**Background**

A supplier of warehouse systems equips halls with fleets of robots that bring goods to people. It needs a picking robot that drives itself to a rack. There a worker reads an order on its screen, puts the goods in a tote on its deck and confirms. The supplier sells the robot as part of its own installations and services it in its customers' halls.

**Goals**

- Carry 100 kg on a flat deck that takes a 600 × 400 mm tote, no higher than 350 mm.
- Travel at 1.3 m/s or more, and start, stop and hold on 5% ramps with full payload.
- Run 8 hours between charges.
- Turn round on the spot in an aisle 1,100 mm wide.
- Place the middle of the screen 1.0 to 1.2 m above the floor.
- Show its state to people on every side.
- Let one technician change a worn tyre or a motor in 30 minutes.
- Let one person push a dead robot aside.

**Constraints**

- 400 robots a year, at a build cost of about €9,000 each.
- Width no more than 700 mm; empty mass no more than 95 kg.
- Indoor use on dry, dusty concrete, among people. ISO 3691-4 applies. The robot must see people in its way ahead and behind, and stop if either end touches someone.
- A push of 100 N at the middle of the screen, from any side, must not tip the empty robot.
- The touchscreen is given: 10.1 inch, 240 × 163 × 13 mm, 0.9 kg, VESA 100 mount.
- The charging dock is given: two contacts 45 mm apart, 86 mm above the floor, 20 A at 25.6 V.

## Design

## What the ramp and the payload ask

I size at the brief's limits: 95 kg of robot and 100 kg of goods, 195 kg in all. On a 5% ramp the slope takes 96 N and rolling at 2% takes 38 N. Pulling away at 0.5 m/s² takes 98 N. That is 232 N, or 232 × 0.09 / 2 = 10.4 N m at each of two 180 mm wheels.

## Keeping the driven wheels on the floor

| Choice | Option | Result |
|---|---|---|
| Stance | Axle at one end, two castors | With the axle 296 mm off centre, the robot sweeps a 1.44 m circle; the aisle is 1.1 m |
| | Axle in the middle, four castors, all rigid | At a ramp's foot the drive wheels hang up to 0.05 × 296 / 2 = 7.4 mm in the air |
| | **Axle in the middle, drive wheels sprung** | Sweeps 0.91 m; ±10 mm of travel covers the ramp |
| Reduction | 10:1 | 5.8 N m rated: too little |
| | **20:1** | 0.64 × 20 × 0.9 = 11.5 N m, and 160 rpm gives 1.5 m/s |
| Deck, 8 mm | Steel | 21 kg, which takes the empty mass from an estimated 84 kg to 98 kg |
| | **Aluminium** | 7.4 kg |
| Main covers | Moulded | Two large moulds for 400 sets a year |
| | **Rolled sheet steel** | No mould, which serves the cost aim |

The frame stands on its four castors. On an uneven floor two of them may carry everything that the drive wheels do not: (1,913 − 550) / 2 = 680 N each. A 600 mm tote puts the payload's centre about 50 mm behind the axle, which adds 981 × 50 / 592 = 83 N to the rear one. That makes 760 N. With both drive wheels dropped the full 10 mm it bears 54 N more. In reverse its wheel trails 27 mm toward the axle, which adds about 60 N. Braking in reverse adds no more than the tyres' grip allows, which is 265 N with the wheels dropped: with the common centre of robot and goods about 350 mm up, 265 × 350 / 592 = 157 N. In all that is 760 + 54 + 60 + 157 = 1,031 N, too much for castors rated for 80 kg (785 N) or 100 kg (981 N). So they are rated for 125 kg (1,226 N). Their wheels are 32 mm wide, and at 100 mm of height they swing clear of the corner ribs.

Two springs press each drive block down with 224 N, and with the unsprung weight a tyre bears about 275 N. At a friction of 0.6 both tyres grip with 330 N. With both wheels dropped the full 10 mm, each loses 2 × 2.7 × 10 = 54 N, and 265 N of grip remains, still above 232 N. The price is that grip does not grow with payload.

## A drive that drops out of the floor

Motor, brake, encoder and gearbox stand in line with the wheel. The train reaches from 15 mm beside the centreline to the tyre's outer face at 271 mm, so two fit within the width without belts or bevel gears.

Two 6005 bearings in the block carry the wheel, so that the gearbox passes torque only. The tyre's middle lies 15 mm outside the outer bearing, and the bearings are 29 mm apart. At full compression, 330 N on the tyre and 198 N of side force load the outer bearing with 330 × 44 / 29 + 198 × 90 / 29 = 1.1 kN. Its static rating is about 6.5 kN.

The block slides on two 16 mm posts, in bushes 73 mm apart between centres. Everything stands on one 8 mm plate that closes a hatch in the floor from below. Six M6 screws hold it, and two dowels set the wheel's toe. A motor screwed to the frame would mean taking off deck and partition to reach it.

The brake is applied by a spring, and 1.3 N m × 20 = 26 N m holds the wheel on the ramp, which asks 96 × 0.09 / 2 = 4.3 N m. A key switch feeds the brakes from a small standby battery, so that a dead robot can be pushed.

## Two floors under a low deck

The deck's top lies at 300 mm. Battery, servo controller, contactors and resistors stand on the floor plate; computer, router, interface board and rail units stand on a partition above. The 9.6 kg battery lies behind the axle and balances the mast. It holds 1,024 Wh, which at 120 W lasts 8.5 hours.

The deck rests on ten bosses and leaves 1.5 mm over the covers, which therefore carry none of the payload. Its mat is 622 mm long behind the mast and 534 mm wide, enough for the tote.

## A mast that people lean on

The mast is a welded box of 2 mm steel, 80 × 41 mm in the shaft. A 100 N push at the screen gives 68 N m at the shaft's foot, about 10 MPa. Four M8 bolts on 80 × 110 mm hold it. The screen leans back 10°, with its middle at 1,091 mm. Beacon and corner lights show the state.

## Seeing and touching

Three scanners in the nose look ahead and to both front corners, and a fourth looks back through a slot. Contact edges wrap both ends. Their hollow is 11 mm across. Downhill with the drive wheels dropped, grip allows only (265 − 96) / 195 = 0.87 m/s² where rolling drag is slight. At 0.1 m/s, 5.5 mm would pass during a 55 ms delay and 0.1² / (2 × 0.87) = 0.0057 m in braking, 11.2 mm in all. So where no scanner leads the way the speed is held to 0.08 m/s, which takes 4.4 + 3.7 = 8.1 mm.

The same grip sets the motors' braking ramp: at 1.4 m/s² the tyres would slide there, so it is 0.7 m/s². From 1.5 m/s that takes 1.5² / (2 × 0.7) = 1.6 m. The scanners' fields ahead reach 2.2 m at that speed, which leaves 0.6 m for delay and scatter.

## Materials and processes for 400 a year

| Pieces | Material | Process | What it asks of the shape |
|---|---|---|---|
| Floor plate, bridges, skirts, ribs, top frame | S235, 3 to 6 mm | Laser, bend, weld | Flat blanks; threads drilled afterwards |
| Posts | S235 tube | Saw | Square ends, a vent |
| Front and rear cover | DC01, 1.2 mm | Laser, roll | One curvature |
| Nose | ABS, 3 mm | Mould | Draft; its recesses cannot be folded |
| Corner lenses | PC | Mould | One shape for four corners |
| Deck | 6061, 8 mm | Rout | Worked from one side |
| Drive block | 6061 | Mill | Bearing and gearbox seats in one set-up |
| Guide posts; axles | C45; 42CrMo4 | Turn, grind | Plain diameters |
| Hub, tyre | 6061, natural rubber | Turn; mould on | Hub centres in the mould |
| Charge block, contacts | Acetal, brass | Mill; turn | Contacts loaded from the front |

Gearmotors, castors, bearings, battery, controllers and sensors are bought; the interface, light and beacon boards are our own.

## Leads that move, leads that part

Motor, brake and encoder leads are looped for the springs' travel, and long enough for a module to come down 90 mm, where its plugs are in reach. The mast's leads end in one keyed plug at its foot. Others rise through grommets in bridges and partition.

## Building and opening it

The frame is welded and coated first. Castors, sensors and floor units follow, then battery, equipped partition and mast. Covers and nose are screwed from above, and contact edges are bonded on. With the robot on stands, the finished drive modules go in from below. Deck and mat close it.

## Check against the brief

| Target | Verdict |
|---|---|
| 100 kg, tote, deck under 350 mm | Met for room, for height (300 mm) and, by calculation, for the castors (1,031 N of 1,226 N); castor load on uneven floors, and deck sag, estimated at 0.65 mm, to be tested |
| 1.3 m/s | Met: 1.5 m/s |
| 5% ramp | Torque met: 11.5 N m against 10.4 for starting, 26 against 4.3 for holding. Grip for starting, 265 N against 232 with the wheels dropped, assumes a friction of 0.6; if dust takes it below 0.53, the springs must be stiffer. Stopping downhill met by calculation: 195 × 0.7 + 96 = 233 N where rolling drag is slight, against 265 N of grip with the wheels dropped; to be tested |
| 8 hours | 8.5 h by calculation, with a new battery run flat; to be tested. 8 h take 960 Wh, so the target is missed once little more than 6% of the capacity has aged away: the battery must be larger, or the draw lower |
| 1,100 mm aisle; 700 mm width | Met: 909 mm; 622 mm |
| 95 kg | First estimate 75 kg, later one about 84 kg; to be weighed |
| Screen height, VESA 100 | Met: 1,091 mm |
| State visible all round | Four corner lights and a beacon; to be tested |
| 100 N at the screen | Met narrowly: 736 N × 0.173 m / 1.09 m = 117 N sideways, castors turned inward |
| Tyre or motor in 30 minutes; pushing by hand | To be tested |
| ISO 3691-4; seeing people, stopping on touch | To be tested; above 0.1 m/s, and downhill even at 0.1 m/s, the contact edges alone don't stop the robot within their travel, so there the scanners must stop it first; at the screen, stopping on touch is not met |
| Dock | Met: 45 mm apart, 86 mm high; for its 20 A, a 30 A relay and a 25 A fuse |
| €9,000 | Not costed, which must be done before release; sheet covers, one large mould and bought castors serve it |
| Dusty halls | Not shown: the floor plate has openings, so dust on electrics and guide posts is to be tested, and covers added where it gets in |

These weak spots stay open. Where I name no change, the supplier must say whether its customers' halls and its service can live with them, and hasn't yet:

- The flanks have no scanner, and no contact edge beside the wheels, so reversing is held to 0.3 m/s. A turn can still squeeze someone there against a rack, so the front cover needs a contact edge beside each wheel, a way for their leads past the wheel bays, and the evaluator inputs for them.
- The robot rocks on its springs well before it tips.
- Loaded and from rest, it climbs a sill of only about 3 mm, an estimate to be tested.
- The screen's lower edge stands about 9 mm ahead of the front contact edge, so the scanners must keep it off walls. It can also touch someone before that edge does, so it must move back by at least 9 + 11 = 20 mm, with a new mast head, in which neck, code reader and beacon have to find room.
- Fuses are reached only by lifting the deck, with ten screws.

Not yet in the model that follows, and each holding up its release:

- the flanks' contact edges
- the screen's place
- a battery, or a lower draw, that leaves room for ageing

design.py (build123d, millimetres) builds the pieces and their assembly, and ends with product, the parts list, where each made piece names the folder of its shop programs. Its other words: bodies: what moves as one, the first standing still; joins: how the copies of a body hold; joints: a tree, each at 0 in the pose drawn; stops: copies that meet at the end of a range; couples: gears, screws, belts and cables; rolls: how it runs on the floor; springs: their two ends; cables: drawn only; order: each copy with the way it comes from, and how far; show: about six seconds of the product at work; along: threaded on before the wire is fixed; carries: the load of its use; yearly: how many are made in a year; spec: the ratings, loads, sizes and flows of such a product; drives: what moves each axis; tools: tool points with their payload; tolerances: datums, sizes and fits that matter, by piece. Part 1 of 4:

FILE: design.py
"""Warehouse picking mobile robot: two sprung drive wheels, four castors, a flat deck and a screen mast.

X points forward, Y left and Z up, from the floor under the middle of the drive axle.
"""

import functools
from itertools import pairwise
from math import cos, radians, sin, tan

from build123d import *


BOTH = (-1, 1)

# Threads and holes
PITCH = {3: 0.5, 4: 0.7, 5: 0.8, 6: 1, 8: 1.25, 10: 1.5}
CLEAR = {3: 3.4, 4: 4.5, 5: 5.5, 6: 6.6, 8: 9, 10: 11}
SUNK_HEAD = {6: 13.44}  # ISO 10642
LEAD_IN = 0.5
BUTTON_HOLE = 22.3  # IEC 60947-5-1 panel hole
CLINCH_HOLE, LEAD_BUSH_D, LEAD_BUSH_L = 5.4, 12, 3

# Shell
BODY_L, BODY_W, BODY_R = 750, 580, 95
END_X, SIDE_Y = BODY_L / 2, BODY_W / 2
CORNER_X, CORNER_Y = END_X - BODY_R, SIDE_Y - BODY_R
COVER_T, COVER_Z, BAND_Z, DECK_Z, DECK_T, DECK_ROUND = 1.2, 70, 128, 292, 8, 3
SEAM_X, SEAM, DECK_GAP = -152, 0.5, 1.5  # the gap under the deck keeps its load off the covers
SLANT_TOP_X, SLANT_LOW_X = 109, 213
SLANT = (SLANT_LOW_X - SLANT_TOP_X) / (DECK_Z - BAND_Z)
LENS_H, LENS_LAP, LENS_WALL, BOND = 15, 8, 2, 0.1
LENS_R = BODY_R - COVER_T - BOND
WINDOW_W, WINDOW_H, WINDOW_T, WINDOW_LAP = 92, 32, 2, 8
WINDOW_Z = COVER_Z + WINDOW_H / 2
PANEL_Z, PANEL_YS = 226, (0, -80, -160, 80, 160)  # rear stop, reset, power switch, brake release and charge socket
STIFFENER_L, STIFFENER_H, STIFFENER_T, WELL_W, WELL_H, WELL_DEPTH = 390, 56, 2, 84, 62, 19
ISOLATOR_Y, ISOLATOR_WELL, ISOLATOR_SUNK = PANEL_YS[2], 40, 12  # its handle stays behind the contact edge's travel
PANEL_SUNK = {PANEL_YS[0]: COVER_T + WELL_DEPTH, ISOLATOR_Y: COVER_T + ISOLATOR_SUNK}
FLUSH_YS = [y for y in PANEL_YS if y not in PANEL_SUNK]
LUG_W, LUG_T, LUG_REACH, LUG_DROP, LUG_HOLE = 24, 1.5, 22, 18, 14
DOUBLER_T, DOUBLER_H, DOUBLER_END, SEAM_LAP, SEAM_LAP_TOP = 3, 40, 150, 15, 235
SIDE_LUG_X, COVER_PILLAR_L = 135, 45
MAT_T, MAT_SUNK, MAT_RIM, MAT_R, MAT_PLAY = 2, 1.5, 14, 75, 0.5

# Nose
NOSE_WALL, NOSE_INSET, NOSE_DRAFT, RIM_DRAFT = 3, 10, 0.75, 0.5
NOSE_X, NOSE_Y = END_X - NOSE_INSET, SIDE_Y - NOSE_INSET
LEDGE_INSET, LEDGE_Z, LEDGE_H = 1, 137, 10
FRAME_LAND, FRAME_BEVEL = 12, 13
RECESS_Z, RECESS_H, RECESS_Y, RECESS_FACE = 204, 92, 173, 37
EYE_W, EYE_H, EYE_Z = 34, 64, 202
EYE_X, EYE_Y = NOSE_X - RECESS_FACE / 2, RECESS_Y + RECESS_FACE / 2
STOP_Y, STOP_Z, POCKET_W, POCKET_H, POCKET_DEPTH = 103, 250, 96, 44, 22
NOSE_BOSS_D, NOSE_BOSS_ZS, NOSE_PIN_L, INSERT_D, INSERT_L = 9.5, (176, 233), 13, 5, 8
NOSE_SEAT_X, HANGER_W, HANGER_T, HANGER_END = 291, 24, 3, 10

# Welded frame: the skirts show beside the wheels
FLOOR_Z, FLOOR_T = 42, 5
FLOOR_TOP = FLOOR_Z + FLOOR_T
SKIRT_T, SKIRT_H = 3, 27
INNER_X, INNER_Y = END_X - SKIRT_T, SIDE_Y - SKIRT_T
BAY_X, BAY_Y = 115, 223
BRIDGE_T, BRIDGE_Z, WEB_X, APRON_X, APRON_W = 5, 105, 218, 342, 200
TAB_OUT, TAB_W, TAB_Z = 56, 72, 132
TUBE, TUBE_WALL = 25, 2
POST_X, POST_Y, SIDE_POST_X, MAST_POST_X, MAST_POST_Y = 270, 238, 145, 280, 66
REAR_POST_X, REAR_POST_Y, REAR_PAD_W = 314, 120, 34
TOP_Z, TOP_T, TOP_X, TOP_Y, TOP_BAR = 274, 6, 285, 255, 34
BOSS_D, BOSS_H, BOSS_SPIGOT, BOSS_SPIGOT_L = 18, DECK_Z - TOP_Z, 12, 4
DECK_SCREWS = [(x, s * y) for x, y in ((-REAR_POST_X, REAR_POST_Y), (-POST_X, POST_Y), (-SIDE_POST_X, POST_Y), (SIDE_POST_X, POST_Y), (POST_X, 150)) for s in BOTH]
EAR_X, EAR_Y = INNER_X - 3, INNER_Y - 3
LUG_X, LUG_Y = END_X - COVER_T - LUG_HOLE, SIDE_Y - COVER_T - LUG_HOLE
LOW_LUG_X, LOW_LUG_Y = 242, 124
FRONT_LUG_XS, REAR_LUG_X, REAR_LUG_Y = (-105, 75), -180, 72
RIB_T, RIB_Z, RIB_SWING, RIB_FOOT = 4, 63, 59, 15  # a castor's wheel swings within 56 of its swivel at that height
WELD_NUT_FLATS, WELD_NUT_H, WELD_NUT_COLLAR, WELD_NUT_HOLE = 14, 6.5, (10.4, 0.9), 10.5  # DIN 929 M8

# Bumpers
EDGE_Z, EDGE_W, EDGE_H, EDGE_X, EDGE_LEAD_X = 58, 22, 18, 172, 180
CAP_X, CAP_L, CAP_W, CAP_H, CAP_WALL, CAP_SCREW = 152, 35, 28, 21, 2, 13
DIMPLE_D, DIMPLE_XS, DIMPLE_YS = 4, (203, 270), (-130, 0, 130)

# Castors
CASTOR_X, CASTOR_Y, CASTOR_H, CASTOR_TRAIL = 296, 200, BRIDGE_Z - BRIDGE_T, 27
CASTOR_D, CASTOR_W, CASTOR_PIN = 75, 32, 10
GUARD_D, GUARD_FLAT, GUARD_TOP, GUARD_LOW = 140, 50, 40, 13

# Drive wheels
WHEEL_D, WHEEL_W, WHEEL_Y, HUB_D, RIM_D = 180, 40, 251, 146, 128
AXLE_Z = WHEEL_D / 2
HUB_WEB_AT, HUB_WEB, HUB_BOSS_D, DISH_D, DISH_BEVEL = 23, 8, 72, 116, 5
HUB_Y = WHEEL_Y - WHEEL_W / 2 + HUB_WEB_AT

# Drive train
RATIO, MOTOR_NM, MOTOR_RPM, EFFICIENCY = 20, 0.64, 3200, 0.9
SERVO, SERVO_PILOT, SERVO_PCD, SERVO_SHAFT = 60, 50, 70, 14  # 60 mm servo flange
GEARBOX_L, MOTOR_L, BRAKE_L, ENCODER_L, FLANGE_T = 70, 60, 28, 20, 10
MOTOR_PLUG_AT, ENCODER_PLUG_AT, ENCODER_PLUG_X = 36, 9, 8
BLOCK_Y, BLOCK_H, BLOCK_T = 193, 62, 30
HOUSING_D, HOUSING_L = 58, 57
BEARING_BORE, BEARING_D, BEARING_W, BEARING_ATS = 25, 47, 12, (8, 37)  # 6005
CLIP_D, CLIP_T, CLIP_GROOVE = 49.5, 1.75, 1.85  # DIN 472, 47 mm bore
SEAL_D, SEAL_W, SLEEVE_D, SEAL_GRIP = 42, 7, 30, 0.2  # ISO 6194 lip seal 30 x 42 x 7
COLLAR_T, AXLE_BORE_L, AXLE_PILOT, AXLE_SHORT = 4, 34, 13, 1
AXLE_Y = BLOCK_Y + BEARING_ATS[0] - COLLAR_T
AXLE_L = WHEEL_Y + WHEEL_W / 2 - AXLE_SHORT - AXLE_Y
MOTOR_KEY, SHAFT_KEY, WHEEL_KEY, SHAFT_L = (5, 5, 16), (5, 5, 25), (8, 7, 16), 35  # DIN 6885
WHEEL_KEY_AT = AXLE_L + (AXLE_SHORT - WHEEL_KEY[2]) / 2  # midway between the end of its seat and the washer
WASHER_D, WASHER_T = 44, 4

# Suspension: the frame stands on its four castors, and each drive block slides on two guide posts under two springs
# Springs and unsprung weight press each tyre down with 275 N: together two thirds of the empty weight, and 330 N of grip at a friction of 0.6
TRAVEL = 10  # each way; the foot of a 5% ramp takes 7.5
GUIDE_X, GUIDE_Y, GUIDE_D, GUIDE_PLAY, GUIDE_THREAD, GUIDE_DRILL = 52, BLOCK_Y + BLOCK_T / 2, 16, 0.05, 18, 23
BUSH_D, BUSH_L, BUSH_FLANGE, BUSH_FLANGE_T, BUSH_GRIP = 18, 17, 24, 1, 0.05  # ISO 3547
TOWER_D, TOWER_H = 24, 27
BLOCK_L, BLOCK_TOP, BLOCK_LOW = 2 * GUIDE_X + BLOCK_T, AXLE_Z + BLOCK_H / 2, AXLE_Z - BLOCK_H / 2
STOP_WASHER_T, STOP_WASHER_GRIP = 6, 0.2
GUIDE_TOP = BLOCK_TOP + TOWER_H + BUSH_FLANGE_T + TRAVEL + STOP_WASHER_T
GUIDE_L, SPRING_PLATE_T = GUIDE_TOP - FLOOR_Z, 6
SPRING_D, SPRING_WIRE, SPRING_COILS, SPRING_FREE, SPRING_L = 30, 2.5, 7, 85, GUIDE_TOP - BLOCK_TOP  # 2.7 N/mm, 112 N as fitted

# Each drive module, wheel and all, is screwed under the floor plate and drops out of it with deck, covers and partition in place
PLATE_T, PLATE_Y, PLATE_TAIL, PLATE_HEAD, PLATE_KNEE = 8, 2, 52, 92, 165
PLATE_Z = FLOOR_Z - PLATE_T
PLATE_SCREWS = [(s * x, y) for x, y in ((42, 60), (42, 160), (82, 211)) for s in BOTH]
DOWELS, DOWEL_D, DOWEL_L, DOWEL_PLAY = [(42, 25), (42, 135)], 6, 12, 0.3  # a hole and a slot take them, and set the wheel's toe
HATCH_PLAY, SPINE_W = 3, 24
ARCH_T, ARCH_Z, ARCH_PLAY, ARCH_SCREW_X, ARCH_THREAD, ARCH_DRILL = 1.5, 198, 1.5, 67, 8, 11
ARCH_Y, ARCH_SLOT = BAY_Y + ARCH_PLAY, (HOUSING_D + 2 * (TRAVEL + HATCH_PLAY), HOUSING_D + 2 * HATCH_PLAY)

# Mast
MAST_X, MAST_W, MAST_T, MAST_Z, MAST_TOP = 276, 80, 2, 282, 1219
FOOT_X, KNEE_Z, SHAFT_X, SHAFT_Z, NECK_Z = 360, 378, 317, 416, 892
HEAD_X, HEAD_Z, CHIN_X, CHIN_Z, BROW_X, BROW_Z = 362, 932, 389, 1010, 372, 1174
NECK_SLOPE = (HEAD_Z - NECK_Z) / (HEAD_X - SHAFT_X)
MAST_FRONT = [(FOOT_X, MAST_Z), (FOOT_X, KNEE_Z), (SHAFT_X, SHAFT_Z), (SHAFT_X, NECK_Z), (HEAD_X, HEAD_Z)]
MAST_INSIDE = MAST_W - 2 * MAST_T
MAST_BOLTS = [(x, y) for x in (240, 320) for y in (-55, 55)]
MAST_PLUG_X, MAST_PLUG, MAST_PLUG_FLANGE, MAST_PLUG_H, SIDE_PANEL_T = 306, (18, 56), (40, 60), 14, 3
MAST_PLUG_SCREWS, MAST_SOCKET_H = [(s * 16, 0) for s in BOTH], 20
MAST_LEADS, MAST_LEAD_PITCH = (3, 4, 3, 4, 5, 3), 8  # from the right: antenna, screen's supply, beacon, reader, screen's Ethernet, antenna
MAST_LEAD_YS = [(n - (len(MAST_LEADS) - 1) / 2) * MAST_LEAD_PITCH for n in range(len(MAST_LEADS))]
SIDE_RECESS = [(288, 961), (319, 961), (319, 1045), (354, 1045), (354, 1172), (346, 1209), (288, 1209)]
ANTENNA_X, ANTENNA_Z, ANTENNA_OUT, ANTENNA_L = (SIDE_RECESS[0][0] + SIDE_RECESS[1][0]) / 2, 979, 26, 142
ANTENNA_SCREWS, ANTENNA_STUB = [(-9.5, -10), (9.5, -10)], 6
CHIN_SCREW_X, CHIN_SCREW_Z, CHIN_SLIT, EAR_HALF = 375, 1000, 2.5, MAST_INSIDE / 2 - 0.25
BROW_FLANGE = 9
READER_SLOT, READER_UP, READER_SCREWS = (38, 12), 8, [(u, v) for u in (-14, 14) for v in (-16, 16)]
SCREEN_W, SCREEN_H, SCREEN_T, SCREEN_TILT, VESA = 240, 163, 13, 10, 100  # VESA MIS-D 100
SCREEN_X, SCREEN_Z = 375, 1091
BEACON_H, BEACON_WALL, BEACON_CAP_H, BEACON_CAP_WALL, BEACON_PLATE_T, BEACON_SCREW_Y = 12, 5, 8, 2.5, 3, 14
BEACON_RISE = BEACON_H + 1  # the lens hangs in the cap, clear of the mast by the scatter of its sheet
BEACON_L, BEACON_LAND = HEAD_X - 1 - MAST_X, 1.5
BEACON_X = MAST_X + BEACON_L / 2
BEACON_BOARD, BEACON_BOARD_SCREWS, BEACON_PLUG_X, BEACON_HOLE_X = (62, 56), [(s * 22, 0) for s in BOTH], -5, 8

# Electrics
BATTERY, BATTERY_X, BATTERY_PLAY, BOX_T = (130, 250, 170), -147, 1, 2
BATTERY_WINDOW, BATTERY_WINDOW_PITCH = 80, 112
PAD_L, PAD_W, PAD_T, PAD_SQUEEZE, PAD_Y = 50, 30, 6, 1.8, 105
STRAP_W, STRAP_SCREWS = 60, [(x, y) for x in (-16, 16) for y in (-142, 142)]
PILLAR_L, PILLARS = 130, [(-58, -149), (-58, 149), (208, -201), (208, -42), (208, 201)]
TRAY_T, TRAY_XS, TRAY_W, TRAY_LIP = 2, (-70, 222), 420, 14
TRAY_Z = FLOOR_TOP + PILLAR_L + TRAY_T
GROMMET_D, GROMMETS = 28, [(60, s * y) for s in BOTH for y in (22, 108, 146)]
FRONT_GROMMETS, REAR_GROMMETS = [(254, s * 28) for s in BOTH], [(260, s * 66) for s in BOTH]
HOLDER_X, HOLDER_DROP = TOP_X - TOP_BAR / 2, 8
DRIVER_AT, DRIVER, DRIVER_SCREWS = (145, 0), (100, 170, 36), [(x, y) for x in (-36, 36) for y in (-92, 92)]
CONTACTOR_ATS, CONTACTOR_SCREWS = [(150, -135), (150, -190)], [(-28, 0), (28, 0)]
SPEAKER_AT, SPEAKER_SCREWS = (155, 170), [(x, y) for x in (-26, 26) for y in (-26, 26)]
PRECHARGE_AT, PRECHARGE, PRECHARGE_PORTS = (85, -165), (18, 36, 15), (-10, 10)
RESISTOR_AT, RESISTOR, RESISTOR_PORTS = (90, 150), (46, 66, 26), (-10, 10)
RESERVE_AT, RESERVE, RESERVE_PORTS = (-55, 0), (36, 100, 40), (-36, 36)
JUNCTION_AT, JUNCTION, JUNCTION_PORTS = (62, 0), (30, 90, 24), (-36, -18, 0, 18, 36)
UNIT_EAR = 14
RAIL_X, RAIL_L, RAIL_H, RAIL_SCREW_YS = -15, TRAY_W, 7.5, (-180, 30, 180)  # EN 60715, 35 x 7.5
# On the rail: edge evaluator, breaker, fuse block, two converters, safety controller, charge fuse, and the relays of dock and socket
RAIL_YS, RAIL_WIDTHS, RAIL_STOP_W = (-187.5, -166, -104, -45, -9, 63, 129.5, 170, 192.5), (24, 18, 72, 36, 34, 108, 24, 26, 18), 6
RAIL_STOP_YS = [RAIL_YS[n] + s * (RAIL_WIDTHS[n] + RAIL_STOP_W) / 2 for n, s in ((0, -1), (-1, 1))]
COMPUTER_AT, COMPUTER, COMPUTER_SCREWS = (155, -125), (120, 110, 44), [(x, y) for x in (-45, 45) for y in (-62, 62)]
ROUTER_AT, ROUTER, ROUTER_SCREWS = (150, 20), (80, 100, 26), [(-47, 0), (47, 0)]
BOARD_T, SPACER_L = 1.6, 5
BOARD_AT, BOARD, BOARD_SCREWS = (140, 140), (84, 104), [(x, y) for x in (-37, 37) for y in (-47, 47)]
BOARD_PLUGS = [(-35, -28), (-35, 2), (-35, 16), (-35, 30), *((35, y) for y in (-28, -14, 0, 14, 28))]  # supply, CAN three times, five lights
LIGHT_BOARD, LIGHT_SCREW, LIGHT_PLUG_X, LIGHT_Z = (70, 20), 30, -15, BAND_Z - LENS_H / 2
SCANNER, SCANNER_SCREWS = (26, 38, 70), [(-9, -20), (9, -20), (0, 26)]
SCANNER_SOCKETS, SCANNER_SOCKET_D, SCANNER_SOCKET_L = (11, -5), 10, 8  # supply with safe outputs, and Ethernet
REAR_EYE_X, REAR_EYE_Z, REAR_SCANNER, REAR_HEAD_D, REAR_HEAD_H = 357, 150, (56, 56, SCANNER[2]), 50, 27  # X is its head's axis; it stays behind the contact edge's travel
REAR_BACK_X, REAR_SCAN_Z = REAR_EYE_X + REAR_HEAD_D / 2 - REAR_SCANNER[0], REAR_EYE_Z + (REAR_SCANNER[2] - REAR_HEAD_H) / 2
REAR_SLOT = (320, 16)  # the fan leaves by it at 84 degrees to each side, and so sweeps all that lies behind the rear contact edge
SCANNER_BACK = NOSE_WALL + 1.5 + SCANNER[0]
BRACKET_T, BRACKET_W, BRACKET_FOOT, BRACKET_SCREWS = 4, 38, 26, [(-17, -10), (-17, 10)]
APRON_SCREW_Y, LEAD_Y, LEAD_HOLE = 53, 22.5, 17  # the holes at LEAD_Y clear the camera's screws, or take the charge block's bosses
CAMERA, CAMERA_PLATE_T, CAMERA_PLUG_L = (25, 90, 25), 2, 10
CHARGE_BLOCK, CHARGE_GRIP, CHARGE_WELL, CHARGE_BOSS_D, CHARGE_BOSS_L = (29, 126, 26), 10, 11, 16, 10
CONTACT_D, CONTACT_L, CONTACT_FLATS, CONTACT_SHANK, CONTACT_HOLE = 20, 16, 17, 10, 10.2
CONTACT_SEAT, CONTACT_POCKET = END_X - CONTACT_L - APRON_X, (29, CONTACT_FLATS + 0.3)
CONTACT_PROUD, CONTACT_EDGE = 0.3, 0.2  # the shank's end stands out of the boss, so that the terminal screw clamps no plastic
CONTACT_TAIL = CHARGE_BOSS_L + CONTACT_PROUD
CONTACT_SHANK_L, CONTACT_THREAD, CONTACT_DRILL = CONTACT_SEAT + CONTACT_TAIL, 13, 16
RING_LUG_T, RING_LUG_L, RING_LUG_D, DRIVER_HOLE = 1.2, 22, 7, 12


UP = (Align.CENTER, Align.CENTER, Align.MIN)
DOWN = (Align.CENTER, Align.CENTER, Align.MAX)
SCREEN_PLANE = Plane((SCREEN_X, 0, SCREEN_Z), (0, 1, 0), (cos(radians(SCREEN_TILT)), 0, sin(radians(SCREEN_TILT))))
NECK_PLANE = Plane(((SHAFT_X + HEAD_X) / 2, 0, (NECK_Z + HEAD_Z) / 2), (1, 0, NECK_SLOPE), (NECK_SLOPE, 0, -1))
READER_PLANE = NECK_PLANE.shift_origin(NECK_PLANE.from_local_coords((READER_UP, 0, 0)))
BROW_PLANE = Plane(((BROW_X + HEAD_X) / 2, 0, (BROW_Z + MAST_TOP) / 2), (0, 1, 0), (MAST_TOP - BROW_Z, 0, BROW_X - HEAD_X))


def bent_section(points, t, *radii):
    """Section of a bent sheet: one face follows the points, the metal lies to their left, and the radii are inside ones."""
    face = [Vector(p) for p in points]
    ways = [(b - a).normalized() for a, b in pairwise(face)]
    lefts = [Vector(-w.Y, w.X) for w in ways]
    lefts = [lefts[0], *lefts, lefts[-1]]
    back = [p + (m + n) * (t / (1 + m.dot(n))) for p, (m, n) in zip(face, pairwise(lefts))]
    turns = [u.cross(v).Z > 0 for u, v in pairwise(ways)]
    radii = radii * len(turns) if len(radii) == 1 else radii
    with BuildSketch() as section:
        with BuildLine():
            FilletPolyline(*face, radius=[r + t * left for r, left in zip(radii, turns)])
            FilletPolyline(*back, radius=[r + t * (not left) for r, left in zip(radii, turns)])
            Line(face[0], back[0])
            Line(face[-1], back[-1])
        make_face()
    return section.sketch


def rounded(points, radius):
    """A polygon with rounded corners: one radius for all, or one for each."""
    radii = radius if isinstance(radius, list) else [radius] * len(points)
    with BuildSketch() as shape:
        Polygon(*points, align=None)
        for point, r in zip(points, radii):
            if r:
                fillet(shape.vertices().sort_by_distance((*point, 0))[0], r)
    return shape.sketch


def mirrored(half):
    """The points of one half, and their mirror images on the way back."""
    return [*half, *((x, -y) for x, y in reversed(half))]


def horseshoe(start_x, inset):
    """Corner points round the front of the shell, so far inside it, from the right side to the left."""
    return mirrored([(start_x, inset - SIDE_Y), (END_X - inset, inset - SIDE_Y)])


def slant_x(z):
    """Where the white cover's slanted edge lies at that height."""
    return SLANT_TOP_X + (DECK_Z - z) * SLANT


def corner_plane(side, out, z):
    """An upright plane across a front corner, so far out from the corner's centre and facing outward."""
    way = Vector(1, side).normalized()
    return Plane(Vector(CORNER_X, side * CORNER_Y, z) + way * out, (-way.Y, way.X), way)


def on_screen(up, out):
    """X and Z of a point so far up the screen's back and out from it."""
    point = SCREEN_PLANE.from_local_coords((0, up, out))
    return point.X, point.Z


def around(at, points):
    return [(at[0] + x, at[1] + y) for x, y in points]


def drill(plane, points, d, depth, point=False):
    """Holes from a plane down into the piece being built; blind ones end in the drill's point."""
    with Locations(plane), Locations(*points):
        Cylinder(d / 2, depth, align=DOWN, mode=Mode.SUBTRACT)
        if point:
            with Locations((0, 0, -depth)):
                Cone(0, d / 2, d / 2 / tan(radians(70)), align=DOWN, mode=Mode.SUBTRACT)


def tap_blind(plane, points, size, thread, depth):
    """Blind tapped holes: the thread at its major diameter, and the tap drill running on past it."""
    drill(plane, points, size, thread)
    drill(plane, points, round(size - PITCH[size] + 0.01, 1), depth, point=True)


def turned(profile):
    """Revolves a profile of (radius, z) about Z, in the piece being built."""
    with BuildSketch(Plane.XZ) as section:
        Polygon(*profile, align=None)
    revolve(section.sketch, Axis.Z)


def ring(bore, outside, length, edge=0):
    with BuildPart() as part:
        Cylinder(outside / 2, length, align=UP)
        Cylinder(bore / 2, length, align=UP, mode=Mode.SUBTRACT)
        if edge:
            chamfer(part.edges().filter_by(GeomType.CIRCLE), edge)
    return part.part


# Covers

def deck_outline():
    step = SLANT_TOP_X + FRAME_LAND
    outline = [(-END_X, SIDE_Y), (step, SIDE_Y), (step + FRAME_BEVEL, NOSE_Y + 1), (NOSE_X, NOSE_Y + 1)]
    radii = [BODY_R, 10, 10, BODY_R - NOSE_INSET]
    return rounded(mirrored(outline), radii + radii[::-1])


def deck_notch():
    return rounded(mirrored([(MAST_X - 1, -MAST_W / 2 - 1), (END_X, -MAST_W / 2 - 1)]), 5)


def mat_corners():
    """The mat's corner points, round the mast, and their radii."""
    front, side, notch = NOSE_X - MAT_RIM, NOSE_Y + 1 - MAT_RIM, MAST_W / 2 + 1 + MAT_RIM
    radii = [MAT_R, MAT_R, 12, 18]
    return mirrored([(MAT_RIM - END_X, -side), (front, -side), (front, -notch), (MAST_X - 1 - MAT_RIM, -notch)]), radii + radii[::-1]


def mat_recess():
    with BuildSketch() as recess:
        add(rounded(*mat_corners()))
        offset(amount=MAT_PLAY)
    return recess.sketch


def make_deck():
    seat = Plane.XY.offset(DECK_T - MAT_SUNK)
    with BuildPart() as deck:
        extrude(deck_outline(), DECK_T, dir=(0, 0, 1))
        fillet(deck.edges().group_by(Axis.Z)[-1], DECK_ROUND)
        extrude(deck_notch(), DECK_T, dir=(0, 0, 1), mode=Mode.SUBTRACT)
        extrude(seat * mat_recess(), MAT_SUNK, dir=(0, 0, 1), mode=Mode.SUBTRACT)
        with Locations(seat), Locations(*DECK_SCREWS):
            CounterSinkHole(CLEAR[6] / 2, SUNK_HEAD[6] / 2, counter_sink_angle=90)
    return deck.part


def make_deck_mat():
    """Lies in the deck's recess, over its screws, and keeps a tote from sliding in a stop."""
    with BuildPart() as mat:
        extrude(rounded(*mat_corners()), MAT_T, dir=(0, 0, 1))
    return mat.part


def cut_lens_slots():
    """Opens both corners of the cover being built for their lenses."""
    with Locations(*[((CORNER_X + END_X + 2) / 2, side * (CORNER_Y + SIDE_Y + 2) / 2, LIGHT_Z) for side in BOTH]):
        Box(BODY_R + 2, BODY_R + 2, LENS_H, mode=Mode.SUBTRACT)


def make_front_cover():
    top = DECK_Z - DECK_GAP
    with BuildPart() as cover:
        with BuildSketch(Plane.XY.offset(COVER_Z)):
            add(bent_section(horseshoe(SEAM_X + SEAM / 2, 0), COVER_T, BODY_R - COVER_T))
        extrude(amount=top - COVER_Z)
        with BuildSketch(Plane.XZ):
            Polygon((SLANT_LOW_X, BAND_Z), (END_X + 1, BAND_Z), (END_X + 1, DECK_Z), (SLANT_TOP_X, DECK_Z), align=None)
        extrude(amount=SIDE_Y + 1, both=True, mode=Mode.SUBTRACT)
        cut_lens_slots()
        with Locations((END_X, 0, WINDOW_Z)):
            Box(4 * COVER_T, WINDOW_W, WINDOW_H, mode=Mode.SUBTRACT)
    return cover.part


def make_rear_cover():
    """Built facing forward, and turned round in the robot."""
    with BuildPart() as cover:
        with BuildSketch(Plane.XY.offset(COVER_Z)):
            add(bent_section(horseshoe(-SEAM_X + SEAM / 2, 0), COVER_T, BODY_R - COVER_T))
        extrude(amount=DECK_Z - DECK_GAP - COVER_Z)
        cut_lens_slots()
        drill(Plane.YZ.offset(END_X), [(-y, PANEL_Z) for y in FLUSH_YS], BUTTON_HOLE, COVER_T)
        drill(Plane.YZ.offset(END_X), [(-ISOLATOR_Y, PANEL_Z)], ISOLATOR_WELL, COVER_T)
        with BuildSketch(Plane.YZ.offset(END_X)):  # openings for the stop button, the scanner and the charge contacts
            with Locations((0, REAR_EYE_Z)):
                RectangleRounded(REAR_SCANNER[1] + 4, REAR_SCANNER[2] + 4, 3)
            with Locations((0, REAR_SCAN_Z)):
                RectangleRounded(*REAR_SLOT, 3)
            with Locations((0, PANEL_Z)):
                RectangleRounded(WELL_W - 4, WELL_H - 4, 8)
            with Locations((0, WINDOW_Z)):
                RectangleRounded(CHARGE_BLOCK[1] + 6, CHARGE_BLOCK[2] + 6, 3)
                Rectangle(CHARGE_BLOCK[1] + 6, WINDOW_H, align=(Align.CENTER, Align.MAX))
        extrude(amount=-COVER_T, mode=Mode.SUBTRACT)
    return cover.part


def make_panel_stiffener():
    """Backs the rear buttons, and sinks the stop button and the isolator behind the bumper's line. The cover's inner face is at X 0."""
    t = STIFFENER_T
    well = lambda y, width, depth: around((0, y), mirrored([(0, -width / 2), (-depth, -width / 2)]))
    with BuildPart() as stiffener:
        with BuildSketch():
            add(bent_section([(0, -STIFFENER_L / 2), *well(0, WELL_W, WELL_DEPTH), *well(-ISOLATOR_Y, ISOLATOR_WELL, ISOLATOR_SUNK), (0, STIFFENER_L / 2)], t, t))
        extrude(amount=STIFFENER_H / 2, both=True)
        with BuildSketch(Plane.XZ):
            add(bent_section(mirrored([(-SEAM, -WELL_H / 2), (-WELL_DEPTH, -WELL_H / 2)]), t, t))
        extrude(amount=WELL_W / 2 - t - 1, both=True)
        drill(Plane.YZ.offset(-WELL_DEPTH), [(0, 0)], BUTTON_HOLE, t)
        drill(Plane.YZ.offset(-ISOLATOR_SUNK), [(-ISOLATOR_Y, 0)], BUTTON_HOLE, t)
        drill(Plane.YZ, [(-y, 0) for y in FLUSH_YS], BUTTON_HOLE + 0.7, t)
    return stiffener.part


def make_cover_lug():
    """The cover's inner face is at X 0, the seat on the frame at Z 0."""
    with BuildPart() as lug:
        with BuildSketch(Plane.XZ):
            add(bent_section([(0, LUG_T - LUG_DROP), (0, LUG_T), (-LUG_REACH, LUG_T)], LUG_T, LUG_T))
        extrude(amount=LUG_W / 2, both=True)
        drill(Plane.XY.offset(LUG_T), [(-LUG_HOLE, 0)], CLEAR[6], LUG_T)
    return lug.part


def make_cover_doubler():
    """Stiffens the front cover's lower edge across the wheel bay, and laps behind the seam; X and Y are the robot's X and Z."""
    rear, front, low = SEAM_X - SEAM_LAP, SEAM_X + SEAM_LAP, COVER_Z + 1
    outline = [(rear, low), (DOUBLER_END, low), (DOUBLER_END, low + DOUBLER_H), (front, low + DOUBLER_H), (front, SEAM_LAP_TOP), (rear, SEAM_LAP_TOP)]
    with BuildPart() as doubler:
        extrude(rounded(outline, 4), DOUBLER_T, dir=(0, 0, 1))
    return doubler.part


def nose_plan(inset):
    """The nose from above, so far inside the shell; its sides spread toward the rear by the draft."""
    spread = tan(radians(NOSE_DRAFT))
    y = SIDE_Y - inset
    return rounded(mirrored([(0, -y - CORNER_X * spread), (END_X - inset, -y + (BODY_R - inset) * spread)]), [0, BODY_R - inset, BODY_R - inset, 0])


@functools.cache
def nose_form(wall):
    """The nose as a solid, so far under its outer skin, before the openings go in."""
    rise = LEDGE_H / (NOSE_INSET - LEDGE_INSET)
    rim = tan(radians(RIM_DRAFT))
    low, high = BAND_Z - 10, DECK_Z + 20
    with BuildPart() as ledge:
        extrude(nose_plan(LEDGE_INSET + wall - 2), LEDGE_Z + LEDGE_H + 2 * rise - wall * 0.4, dir=(0, 0, 1))
        top = ledge.edges().group_by(Axis.Z)[-1].sort_by(Axis.X)[1:]
        chamfer(top, NOSE_INSET - LEDGE_INSET + 4, LEDGE_H + 4 * rise, reference=ledge.faces().sort_by(Axis.Z)[-1])
    with BuildPart() as recess:
        back = (CORNER_X - NOSE_X + RECESS_FACE, NOSE_Y - RECESS_Y - RECESS_FACE)
        knee = Vector(NOSE_X - RECESS_FACE - 0.6 * wall, RECESS_Y + RECESS_FACE - 0.81 * wall)
        wall_line = [knee + Vector(2, -2) * RECESS_FACE, Vector(END_X + 40, SIDE_Y + 20), knee + Vector(back) * 1.3, knee]
        with BuildSketch():
            Polygon(*wall_line, align=None)
        extrude(amount=high)
        with BuildSketch(Plane.XZ), Locations((CORNER_X - 40, RECESS_Z)):
            Trapezoid(RECESS_H + 2 * wall, 200, 91, rotation=-90, align=(Align.CENTER, Align.MIN))
        extrude(amount=BODY_W, both=True, mode=Mode.INTERSECT)
    with BuildPart() as rims:
        with BuildSketch(Plane.XZ):
            bottom, top = BAND_Z + 1, DECK_Z - SEAM
            rear = [(slant_x(z) + SEAM, z) for z in (top, bottom)]
            Polygon(*rear, (END_X, bottom + (END_X - SLANT_LOW_X) * rim), (END_X, top - (END_X - SLANT_TOP_X) * rim), align=None)
        extrude(amount=BODY_W, both=True)
        with BuildSketch(Plane.YZ.offset(END_X)), Locations((0, DECK_Z + DECK_T - SEAM)):  # a tongue closes the deck's notch
            Rectangle(MAST_W, 2 * DECK_T, align=(Align.CENTER, Align.MAX))
        extrude(amount=SLANT_TOP_X - END_X - 10, taper=-NOSE_DRAFT)
    with BuildPart() as form:
        extrude(nose_plan(NOSE_INSET + wall), high, dir=(0, 0, 1))
        add(ledge.part)
        land_x, y = slant_x(low) + FRAME_LAND - 0.4 * wall, SIDE_Y - LEDGE_INSET + 2 - wall
        with BuildSketch(Plane.XY.offset(low)) as frame:
            Polygon(*mirrored([(slant_x(low) - 20, -y - 5), (land_x - FRAME_BEVEL / 2, -y - 5), (land_x + 1.5 * FRAME_BEVEL, -y + 14)]), align=None)
        extrude(frame.sketch, Vector(SLANT, 1).length * (high - low), dir=(-SLANT, 0, 1))
        extrude(nose_plan(LEDGE_INSET + wall), high, dir=(0, 0, 1), mode=Mode.INTERSECT)
        add(rims.part, mode=Mode.INTERSECT)
        add([recess.part, recess.part.mirror(Plane.XZ)], mode=Mode.SUBTRACT)
        with BuildSketch(Plane.YZ.offset(NOSE_X - POCKET_DEPTH - wall)) as pocket, Locations((STOP_Y, STOP_Z)):
            SlotOverall(POCKET_W + 2 * wall - 1, POCKET_H + 2 * wall - 1)
        extrude(pocket.sketch, POCKET_DEPTH + 5, taper=-1.5, mode=Mode.SUBTRACT)
    return form.part


@functools.cache
def nose_openings():
    """What forms the three scanner openings and the stop button's hole."""
    with BuildPart() as openings:
        with BuildSketch(Plane.YZ.offset(NOSE_X - 2 * NOSE_WALL)) as ahead, Locations((0, EYE_Z)):
            RectangleRounded(EYE_W - 0.5, EYE_H - 0.5, 1.5)
        extrude(ahead.sketch, 3 * NOSE_WALL, taper=-3)
        with BuildSketch(Plane.YZ.offset(EYE_X - EYE_W / 2 - NOSE_WALL)) as aside, Locations((EYE_Y - 2, EYE_Z), (2 - EYE_Y, EYE_Z)):
            RectangleRounded(EYE_W * cos(radians(45)) - 1, EYE_H - 1, 1.5)
        extrude(aside.sketch, EYE_W + NOSE_WALL, taper=-1.5)
        with Locations(Plane.YZ.offset(NOSE_X - POCKET_DEPTH + 1) * Pos(STOP_Y, STOP_Z)):
            Cylinder(BUTTON_HOLE / 2, NOSE_WALL + 2, align=DOWN)
    return openings.part


def make_nose():
    seat = Plane.YZ.offset(NOSE_SEAT_X)
    bosses = [(side * POST_Y, z) for side in BOTH for z in NOSE_BOSS_ZS]
    with BuildPart() as room:
        add(nose_form(NOSE_WALL))
        with Locations(seat), Locations(*bosses):
            Cone(NOSE_BOSS_D / 2, NOSE_BOSS_D / 2 + 0.5, 30, align=UP, mode=Mode.SUBTRACT)
    with BuildPart() as nose:
        add(nose_form(0))
        add(room.part, mode=Mode.SUBTRACT)
        add(nose_openings(), mode=Mode.SUBTRACT)
        with Locations(seat), Locations(*bosses):
            Cylinder(INSERT_D / 2, INSERT_L + 1, align=UP, mode=Mode.SUBTRACT)
            Cone(INSERT_D / 2 - 0.1, INSERT_D / 2 - 0.4, NOSE_PIN_L, align=UP, mode=Mode.SUBTRACT)
    return nose.part


def make_nose_hanger():
    """The nose's bosses lie on X 0, the top frame at Z 0. Under a knock the heads of the nose's screws bear on the post behind."""
    t, hole = HANGER_T, POST_X - NOSE_SEAT_X
    with BuildPart() as hanger:
        with BuildSketch(Plane.XZ):
            add(bent_section([(0, NOSE_BOSS_ZS[0] - TOP_Z - HANGER_END), (0, t), (hole - HANGER_END, t)], t, t))
        extrude(amount=HANGER_W / 2, both=True)
        drill(Plane.YZ, [(0, z - TOP_Z) for z in NOSE_BOSS_ZS], CLEAR[5], t)
        drill(Plane.XY.offset(t), [(hole, 0)], CLEAR[6], t)
    return hanger.part


def make_corner_lens():
    """A quarter ring about the corner's centre, its middle on X; the lap is bonded behind the cover."""
    lap, low, high = LENS_R, -LENS_H / 2 + 0.2, LENS_H / 2 - 0.2
    with BuildPart() as lens:
        with BuildSketch(Plane.XZ.rotated((0, 0, -45))) as section:
            Polygon((lap - LENS_WALL, low - LENS_LAP + 0.1), (lap, low - LENS_LAP + 0.2), (lap, low), (BODY_R, low + 0.05), (BODY_R, high - 0.15), (lap - LENS_WALL, high), align=None)
        revolve(section.sketch, Axis.Z, 90)
        with BuildSketch(Plane.YZ.offset(BODY_R / 2)) as ends:  # the ends run along X, so that it goes in from behind
            Rectangle(2 * lap * sin(radians(45)) - 0.4, 4 * LENS_H)
        extrude(ends.sketch, BODY_R, mode=Mode.INTERSECT)
    return lens.part


def make_camera_window():
    with BuildPart() as window:
        with BuildSketch():
            RectangleRounded(WINDOW_W + 2 * WINDOW_LAP, WINDOW_H + WINDOW_LAP, 2)
        extrude(amount=WINDOW_T)
    return window.part


def make_safety_edge():
    """A hollow rubber contact edge, sold cut to length and formed to the skirt."""
    with BuildPart() as edge:
        with BuildLine(Plane.XY.offset(EDGE_Z)) as path:
            FilletPolyline(*horseshoe(EDGE_X, -BOND), radius=BODY_R + BOND)
        with BuildSketch(Plane((EDGE_X, -BOND - SIDE_Y, EDGE_Z), (0, -1, 0), (1, 0, 0))) as section:
            add(rounded(mirrored([(0, -EDGE_W / 2), (EDGE_H, -EDGE_W / 2)]), [0, 10, 10, 0]))
            with Locations((EDGE_H / 2, 0)):
                Circle(5.5, mode=Mode.SUBTRACT)
        sweep(section.sketch, path.wire())
        crest = BOND + EDGE_H
        drill(Plane.YZ.offset(END_X + crest), [(y, EDGE_Z) for y in DIMPLE_YS], DIMPLE_D, 2)
        for side in BOTH:
            drill(Plane((0, side * (SIDE_Y + crest), EDGE_Z), (1, 0, 0), (0, side, 0)), [(x, 0) for x in DIMPLE_XS], DIMPLE_D, 2)
    return edge.part


def bumper_cap_room():
    with BuildPart() as room:
        with BuildSketch(), Locations((CAP_WALL, 0)):
            RectangleRounded(CAP_L + 10, CAP_W - 2 * CAP_WALL, 1.5, align=(Align.MIN, Align.CENTER))
        extrude(amount=CAP_H - CAP_WALL, taper=1)
        with Locations((CAP_SCREW, 0)):
            Cone(5.6, 6, CAP_H, align=UP, mode=Mode.SUBTRACT)
    return room.part


def make_bumper_cap():
    """Its rim lies on the skirt at Z 0; it is open toward +X, over the end of the contact edge."""
    with BuildPart() as cap:
        with BuildSketch():
            add(rounded(mirrored([(0, -CAP_W / 2), (CAP_L, -CAP_W / 2)]), [3.5, 0, 0, 3.5]))
        extrude(amount=CAP_H, taper=1)
        fillet(cap.edges().group_by(Axis.Z)[-1].sort_by(Axis.X)[:-1], 2.5)
        add(bumper_cap_room(), mode=Mode.SUBTRACT)
        with Locations((CAP_SCREW, 0, CAP_WALL)):
            Cone(4, 4.3, CAP_H, align=UP, mode=Mode.SUBTRACT)
        drill(Plane.XY.offset(CAP_WALL), [(CAP_SCREW, 0)], CLEAR[3], CAP_WALL)
    return cap.part


# Mast

def make_mast_channel():
    rear, low = SIDE_RECESS[0]  # the head's sides are too deep for the brake, so they are welded on
    with BuildPart() as channel:
        with BuildSketch(Plane.XY.offset(MAST_Z)):
            add(bent_section(mirrored([(CHIN_X, MAST_W / 2), (MAST_X, MAST_W / 2)]), MAST_T, MAST_T))
        extrude(amount=MAST_TOP - MAST_Z)
        with BuildSketch(Plane.XZ):
            side = [(MAST_X, MAST_Z), *MAST_FRONT, (HEAD_X, low), (rear, low), (rear, MAST_TOP), (MAST_X, MAST_TOP)]
            add(rounded(side, [0, 0, 2 * MAST_T, MAST_T, MAST_T, 0, 0, 2, 0, 0]))
        extrude(amount=MAST_W, both=True, mode=Mode.INTERSECT)
    return channel.part


def make_mast_cheek():
    """The head's side, welded on and ground flush; X and Y are the mast's X and Z."""
    seat_low, seat_high = on_screen(-SCREEN_H / 2 + 1, -MAST_T), on_screen(SCREEN_H / 2 + 1, -MAST_T)
    rear, low = SIDE_RECESS[0]
    back = BROW_FLANGE / BROW_PLANE.z_dir.X
    front = [(HEAD_X, low), (HEAD_X, seat_low[1]), seat_low, seat_high, (BROW_X - back, BROW_Z), (HEAD_X - back, MAST_TOP), (rear, MAST_TOP)]
    with BuildPart() as cheek:
        extrude(rounded(front + SIDE_RECESS[:0:-1], [0] * 8 + [2] * 4 + [0]), MAST_T, dir=(0, 0, 1))
    return cheek.part


def make_mast_front():
    with BuildPart() as front:
        with BuildSketch(Plane.XZ):
            add(bent_section(MAST_FRONT, MAST_T, MAST_T))
        extrude(amount=MAST_INSIDE / 2, both=True)
        with BuildSketch(READER_PLANE):
            SlotOverall(*READER_SLOT)
        extrude(amount=-MAST_T, mode=Mode.SUBTRACT)
        drill(READER_PLANE, READER_SCREWS, CLEAR[3], MAST_T)
    return front.part


def make_mast_brow():
    """Its face lies on Z 0. Its flanges butt on the cheeks, so that the head's front edges are round."""
    half = MAST_W / 2
    with BuildPart() as brow:
        with BuildSketch(Plane.XZ):
            add(bent_section([(half, -BROW_FLANGE), (half, 0), (-half, 0), (-half, -BROW_FLANGE)], MAST_T, MAST_T))
        extrude(amount=(MAST_TOP - BROW_Z) / 2, both=True)
    return brow.part


def make_mast_side_panel():
    """Closes the side recess from inside and carries an antenna; X and Y are the mast's X and Z."""
    with BuildPart() as panel:
        with BuildSketch():
            add(rounded([(281, 953), (327, 953), (327, 1037), (357, 1037), (357, 1215), (281, 1215)], 3))
        extrude(amount=SIDE_PANEL_T)
        top = Plane.XY.offset(SIDE_PANEL_T)
        drill(top, [(ANTENNA_X, ANTENNA_Z)], 10, SIDE_PANEL_T)
        drill(top, around((ANTENNA_X, ANTENNA_Z), ANTENNA_SCREWS), 3, SIDE_PANEL_T)
    return panel.part


def make_mast_flange():
    (rear, _), (front, side) = MAST_BOLTS[0], MAST_BOLTS[-1]
    with BuildPart() as flange:
        with BuildSketch():
            outline = [(rear - 14, -side - 14), (front + 14, -side - 14), (front + 14, -MAST_W / 2 - 4), (FOOT_X, -MAST_W / 2 - 4)]
            add(rounded(mirrored(outline), [8, 8, 4, 2, 2, 4, 8, 8]))
            with Locations((MAST_PLUG_X, 0)):
                RectangleRounded(MAST_PLUG[0] + 2, MAST_PLUG[1] + 2, 3, mode=Mode.SUBTRACT)
        extrude(amount=MAST_Z - TOP_Z)
        top = Plane.XY.offset(MAST_Z - TOP_Z)
        drill(top, MAST_BOLTS, CLEAR[8], MAST_Z - TOP_Z)
        drill(top, around((MAST_PLUG_X, 0), MAST_PLUG_SCREWS), 3, MAST_Z - TOP_Z)
    return flange.part


BEACON_WELLS = [(0, s * BEACON_SCREW_Y) for s in BOTH]
BEACON_M3 = BEACON_BOARD_SCREWS + BEACON_WELLS


def make_mast_top_plate():
    with BuildPart() as plate:
        with BuildSketch():
            RectangleRounded(BEACON_L - 2 * MAST_T, MAST_INSIDE, MAST_T + 0.5)
        extrude(amount=BEACON_PLATE_T)
        top = Plane.XY.offset(BEACON_PLATE_T)
        drill(top, BEACON_M3, 3, BEACON_PLATE_T)
        drill(top, [(BEACON_HOLE_X, 0)], LEAD_BUSH_D, BEACON_PLATE_T)
    return plate.part


def make_screen_bracket():
    """A plate for the screen, and below it a tongue whose ears carry the nuts for the chin."""
    tongue_x, half, low = CHIN_X - MAST_T - 0.5, EAR_HALF, CHIN_SCREW_Z - 12
    knee = on_screen((SCREEN_X - tongue_x) / sin(radians(SCREEN_TILT)), 0)
    with BuildPart() as bracket:
        with BuildSketch(Plane.XZ):
            add(bent_section([(tongue_x, low), knee, on_screen(0, 0)], MAST_T, MAST_T))
        extrude(amount=half - 2 * MAST_T - 1, both=True)
        with BuildSketch(SCREEN_PLANE), Locations((0, 7)):
            RectangleRounded(VESA + 18, VESA + 32, 6)
        extrude(amount=-MAST_T)
        with BuildSketch(Plane.XY.offset(low)):
            add(bent_section(mirrored([(HEAD_X + 2, -half), (tongue_x, -half)]), MAST_T, MAST_T))
        extrude(amount=21)
        with BuildSketch(SCREEN_PLANE):
            RectangleRounded(44, 60, 6)
            with GridLocations(VESA, VESA, 2, 2):
                Circle(CLEAR[4] / 2)
        extrude(amount=-MAST_T, mode=Mode.SUBTRACT)
        drill(Plane.XZ.offset(half), [(CHIN_SCREW_X, CHIN_SCREW_Z)], CLINCH_HOLE, 2 * half)
    return bracket.part


def make_chin():
    rear = HEAD_X + SEAM
    rise = lambda x: HEAD_Z + (x - HEAD_X) * NECK_SLOPE
    with BuildPart() as chin:
        with BuildSketch(Plane.XY.offset(rise(CHIN_X) + 3)):
            add(bent_section(mirrored([(rear, -MAST_W / 2), (CHIN_X, -MAST_W / 2)]), MAST_T, MAST_T))
        extrude(amount=CHIN_Z - rise(CHIN_X) - 3)
        cheek_x = CHIN_X - 2 * MAST_T - 1
        with BuildSketch(Plane.XZ.offset(MAST_W / 2), Plane.XZ.offset(MAST_T - MAST_W / 2)):
            Polygon((rear, rise(rear)), (cheek_x, rise(cheek_x)), (cheek_x, CHIN_Z), (rear, CHIN_Z), align=None)
        extrude(amount=-MAST_T)
        with BuildSketch(Plane.XZ):
            add(bent_section([(rear, rise(rear)), (CHIN_X, rise(CHIN_X)), (CHIN_X, CHIN_Z)], MAST_T, MAST_T))
        extrude(amount=MAST_W / 2 - 2 * MAST_T - 0.5, both=True)
        with BuildSketch(Plane.XZ), Locations((CHIN_SCREW_X, CHIN_SCREW_Z)):
            Circle(2.5)
            Rectangle(CHIN_SLIT, CHIN_Z - CHIN_SCREW_Z, align=(Align.CENTER, Align.MIN))
        extrude(amount=MAST_W, both=True, mode=Mode.SUBTRACT)
    return chin.part


def make_beacon_lens():
    with BuildPart() as lens:
        with BuildSketch():
            RectangleRounded(BEACON_L, MAST_W, 2 * MAST_T)
            RectangleRounded(BEACON_L - 2 * BEACON_WALL, MAST_W - 2 * BEACON_WALL, 2, mode=Mode.SUBTRACT)
        extrude(amount=BEACON_H)
    return lens.part


def make_beacon_cap():
    """Its rim is bonded to the lens at Z 0; tabs locate it there, and two wells reach down to the mast for its screws."""
    wall, wells = BEACON_CAP_WALL, BEACON_WELLS
    with BuildPart() as cap:
        with BuildSketch():
            RectangleRounded(BEACON_L, MAST_W, 2 * MAST_T)
        extrude(amount=BEACON_LAND)
        extrude(cap.faces().sort_by(Axis.Z)[-1], BEACON_CAP_H - BEACON_LAND, taper=5)
        fillet(cap.edges().group_by(Axis.Z)[-1], 2)
        with BuildSketch():
            RectangleRounded(BEACON_L - 2 * wall, MAST_W - 2 * wall, 2)
        extrude(amount=BEACON_CAP_H - wall, taper=5, mode=Mode.SUBTRACT)
        under = Plane.XY.offset(BEACON_CAP_H - wall)
        with BuildSketch(under):
            with GridLocations(BEACON_L - 2 * BEACON_WALL - 2, 30, 2, 2):
                Rectangle(1.6, 8)
            with GridLocations(30, MAST_W - 2 * BEACON_WALL - 2, 2, 2):
                Rectangle(8, 1.6)
        extrude(amount=-BEACON_CAP_H, taper=1)
        with Locations(under), Locations(*wells):
            Cone(4.8, 5.2, BEACON_CAP_H - wall + BEACON_RISE, align=DOWN)
        with Locations(Plane.XY.offset(BEACON_CAP_H)), Locations(*wells):
            Cone(3.1, 3.5, BEACON_CAP_H + BEACON_RISE - wall, align=DOWN, mode=Mode.SUBTRACT)
        drill(Plane.XY.offset(wall - BEACON_RISE), wells, CLEAR[3], wall)
    return cap.part


def make_touchscreen():
    """10.1 inch panel; its back lies on Z 0."""
    with BuildPart() as screen:
        with BuildSketch():
            RectangleRounded(SCREEN_W, SCREEN_H, 3)
        extrude(amount=SCREEN_T)
        chamfer(screen.edges().group_by(Axis.Z)[0], 1)
        chamfer(screen.edges().group_by(Axis.Z)[-1], 2)
        with Locations((0, 3, SCREEN_T)):
            Box(217, 136, 1.5, align=DOWN, mode=Mode.SUBTRACT)
        Box(34, 24, 8, align=DOWN)
        with GridLocations(VESA, VESA, 2, 2):
            Cylinder(2, 8, align=UP, mode=Mode.SUBTRACT)
    return screen.part


def make_display():
    with BuildPart() as glass:
        with Locations((0, 3, SCREEN_T)):
            Box(217, 136, 1.5, align=DOWN)
    return glass.part

def make_antenna():
    """Its foot lies on Z 0, and Y is up."""
    with BuildPart() as antenna:
        with BuildSketch():
            RectangleRounded(29, 33, 3)
        extrude(amount=4)
        Cylinder(5, ANTENNA_OUT, align=UP)
        Cylinder(4.5, ANTENNA_STUB, align=DOWN)
        with Locations(Pos(0, 0, ANTENNA_OUT) * Rot(-90, 0, 0) * Pos(0, 0, -7)):
            Cone(5.5, 4, ANTENNA_L + 7, align=UP)
        drill(Plane.XY.offset(4), ANTENNA_SCREWS, CLEAR[3], 4)
    return antenna.part


# Frame

def floor_quarter():
    """From a wheel bay round the notch in which a castor's guard swings."""
    bay_x, notch_x, notch_y = BAY_X + SKIRT_T, WEB_X + BRIDGE_T + 4, CASTOR_Y - GUARD_D / 2 - 2
    return [(bay_x, BAY_Y), (bay_x, INNER_Y), (notch_x, INNER_Y), (notch_x, notch_y), (INNER_X, notch_y)]


def floor_hatch():
    """The opening by which the left drive module rises through the floor plate, and the corners' radii."""
    motor, block, seat = SERVO / 2 + HATCH_PLAY - 1, BLOCK_L / 2 + HATCH_PLAY, BLOCK_Y - HATCH_PLAY
    half = [(motor, SPINE_W / 2), (motor, seat), (block, seat), (block, BAY_Y)]
    return [*((-x, y) for x, y in reversed(half)), *half], [2, 12, 2, 4, 4, 2, 12, 2]


def make_floor_plate():
    front, radii = floor_quarter(), [4, SKIRT_T + 1, 2, 40, 2]
    hatch, hatch_radii = floor_hatch()
    half = [(-x, y) for x, y in reversed(front)] + hatch + front
    top = Plane.XY.offset(FLOOR_T)
    with BuildPart() as floor:
        with BuildSketch():
            add(rounded(mirrored(half), (radii[::-1] + hatch_radii + radii) * 2))
            with GridLocations(WEB_X + APRON_X, 0, 2, 1):
                RectangleRounded(80, 170, 15, mode=Mode.SUBTRACT)
            with Locations((BATTERY_X, 0)), GridLocations(0, BATTERY_WINDOW_PITCH, 1, 2):
                RectangleRounded(BATTERY_WINDOW, BATTERY_WINDOW, 15, mode=Mode.SUBTRACT)
            with Locations(*both_sides(DOWELS[1:])):
                Circle((DOWEL_D + DOWEL_PLAY) / 2, mode=Mode.SUBTRACT)
            with Locations(*both_sides(DOWELS[:1])):
                SlotCenterToCenter(2, DOWEL_D + DOWEL_PLAY, rotation=90, mode=Mode.SUBTRACT)
            with Locations(SPEAKER_AT):
                Circle(4, mode=Mode.SUBTRACT)
                with PolarLocations(15, 6):
                    Circle(4, mode=Mode.SUBTRACT)
        extrude(amount=FLOOR_T)
        drill(top, FLOOR_M6, 6, FLOOR_T)
        drill(top, FLOOR_M5, 5, FLOOR_T)
        drill(top, FLOOR_M4, 4, FLOOR_T)
    return floor.part


def both_sides(points):
    """Points of the left drive module, and those of the right one, which is the same turned round."""
    return [(s * x, s * y) for s in (1, -1) for x, y in points]


def unit_screws(size):
    return [(0, s * (size[1] + UNIT_EAR) / 2) for s in BOTH]


FLOOR_M4 = around(DRIVER_AT, DRIVER_SCREWS) + around(SPEAKER_AT, SPEAKER_SCREWS) + [p for at in CONTACTOR_ATS for p in around(at, CONTACTOR_SCREWS)]
FLOOR_M4 += [p for at, size in ((PRECHARGE_AT, PRECHARGE), (RESISTOR_AT, RESISTOR), (RESERVE_AT, RESERVE), (JUNCTION_AT, JUNCTION)) for p in around(at, unit_screws(size))]
COVER_PILLARS = [(x, s * (LUG_Y - DOUBLER_T)) for s in BOTH for x in (-SIDE_LUG_X, SIDE_LUG_X)]
FLOOR_M5 = PILLARS + COVER_PILLARS + around((BATTERY_X, 0), STRAP_SCREWS)
FLOOR_M6 = both_sides(PLATE_SCREWS)


ARCH_SEAT, ARCH_SCREWS = Plane((0, ARCH_Y, 0), (-1, 0, 0), (0, 1, 0)), [(s * ARCH_SCREW_X, PLATE_Z + PLATE_T / 2) for s in BOTH]


def make_wheel_arch():
    """Parts the left tyre from the electrics; it is screwed to the edge of the drive plate, and comes out with the module."""
    t, half = ARCH_T, BAY_X - ARCH_PLAY
    with BuildPart() as arch:
        with BuildSketch(Plane.XY.offset(FLOOR_Z)):
            add(bent_section([(-half, EAR_Y), (-half, ARCH_Y), (half, ARCH_Y), (half, EAR_Y)], t, t))
        extrude(amount=ARCH_Z - FLOOR_Z - 2 * t - 1)
        with BuildSketch(Plane.YZ):
            add(bent_section([(EAR_Y, ARCH_Z), (ARCH_Y, ARCH_Z), (ARCH_Y, AXLE_Z)], t, t))
        extrude(amount=half - 2 * t - 1, both=True)
        with BuildSketch(ARCH_SEAT), Locations((0, FLOOR_Z)):
            RectangleRounded(2 * PLATE_HEAD, 2 * (PLATE_T + 2), 3)
        extrude(amount=t)
        with BuildSketch(ARCH_SEAT), Locations((0, AXLE_Z)):
            SlotOverall(*ARCH_SLOT, rotation=90)
        extrude(amount=t, mode=Mode.SUBTRACT)
        drill(ARCH_SEAT.offset(t), ARCH_SCREWS, CLEAR[4], t)
    return arch.part


def make_skirt():
    """Carries a contact edge; its ends turn in as walls of the wheel bays."""
    corner = BODY_R - SKIRT_T
    with BuildPart() as skirt:
        with BuildSketch():
            add(bent_section([(BAY_X, -BAY_Y - 12), *horseshoe(BAY_X, 0), (BAY_X, BAY_Y + 12)], SKIRT_T, SKIRT_T, corner, corner, SKIRT_T))
        extrude(amount=SKIRT_H)
        drill(Plane.XZ.offset(SIDE_Y), [(CAP_X + CAP_SCREW, EDGE_Z - FLOOR_Z)], 3, BODY_W)
        drill(Plane.XZ.offset(SIDE_Y), [(EDGE_LEAD_X, EDGE_Z - FLOOR_Z)], LEAD_BUSH_D, SKIRT_T)
    return skirt.part


def make_corner_rib():
    """Backs a corner of the skirt, round the swing of the castor, and butts on the bridge's web and apron."""
    web, foot, x, y = WEB_X + BRIDGE_T, APRON_W / 2 - RIB_FOOT, CASTOR_X + RIB_SWING, CASTOR_Y + RIB_SWING
    outside = [(web, y - RIB_FOOT), (web, INNER_Y), (INNER_X, INNER_Y), (INNER_X, foot), (APRON_X, foot)]
    inside = [(APRON_X, CASTOR_Y - RIB_SWING - RIB_FOOT), (x, CASTOR_Y - 2 * RIB_FOOT), (x, y), (web + 2 * RIB_FOOT, y)]
    with BuildPart() as rib:
        extrude(rounded(outside + inside, [0, 2, BODY_R - SKIRT_T, 2, 2, 0, 30, RIB_SWING, 30]), RIB_T / 2, both=True)
    return rib.part


def scanner_places():
    """The back of each scanner in the nose, with X the way it looks."""
    back = Pos(-SCANNER_BACK, 0)
    return [Pos(NOSE_X, 0, EYE_Z) * back, *[Pos(EYE_X, s * EYE_Y, EYE_Z) * Rot(0, 0, s * 45) * back for s in BOTH]]


FRONT_M4 = [tuple((place * Pos(x, y)).position)[:2] for place in scanner_places() for x, y in BRACKET_SCREWS]
REAR_M4 = around((REAR_BACK_X, 0), BRACKET_SCREWS)
BRIDGE_M5 = [p for s in BOTH for p in ((LOW_LUG_X, s * LUG_Y), (LUG_X, s * LOW_LUG_Y))]
APRON_LEADS = [(s * LEAD_Y, WINDOW_Z) for s in BOTH]
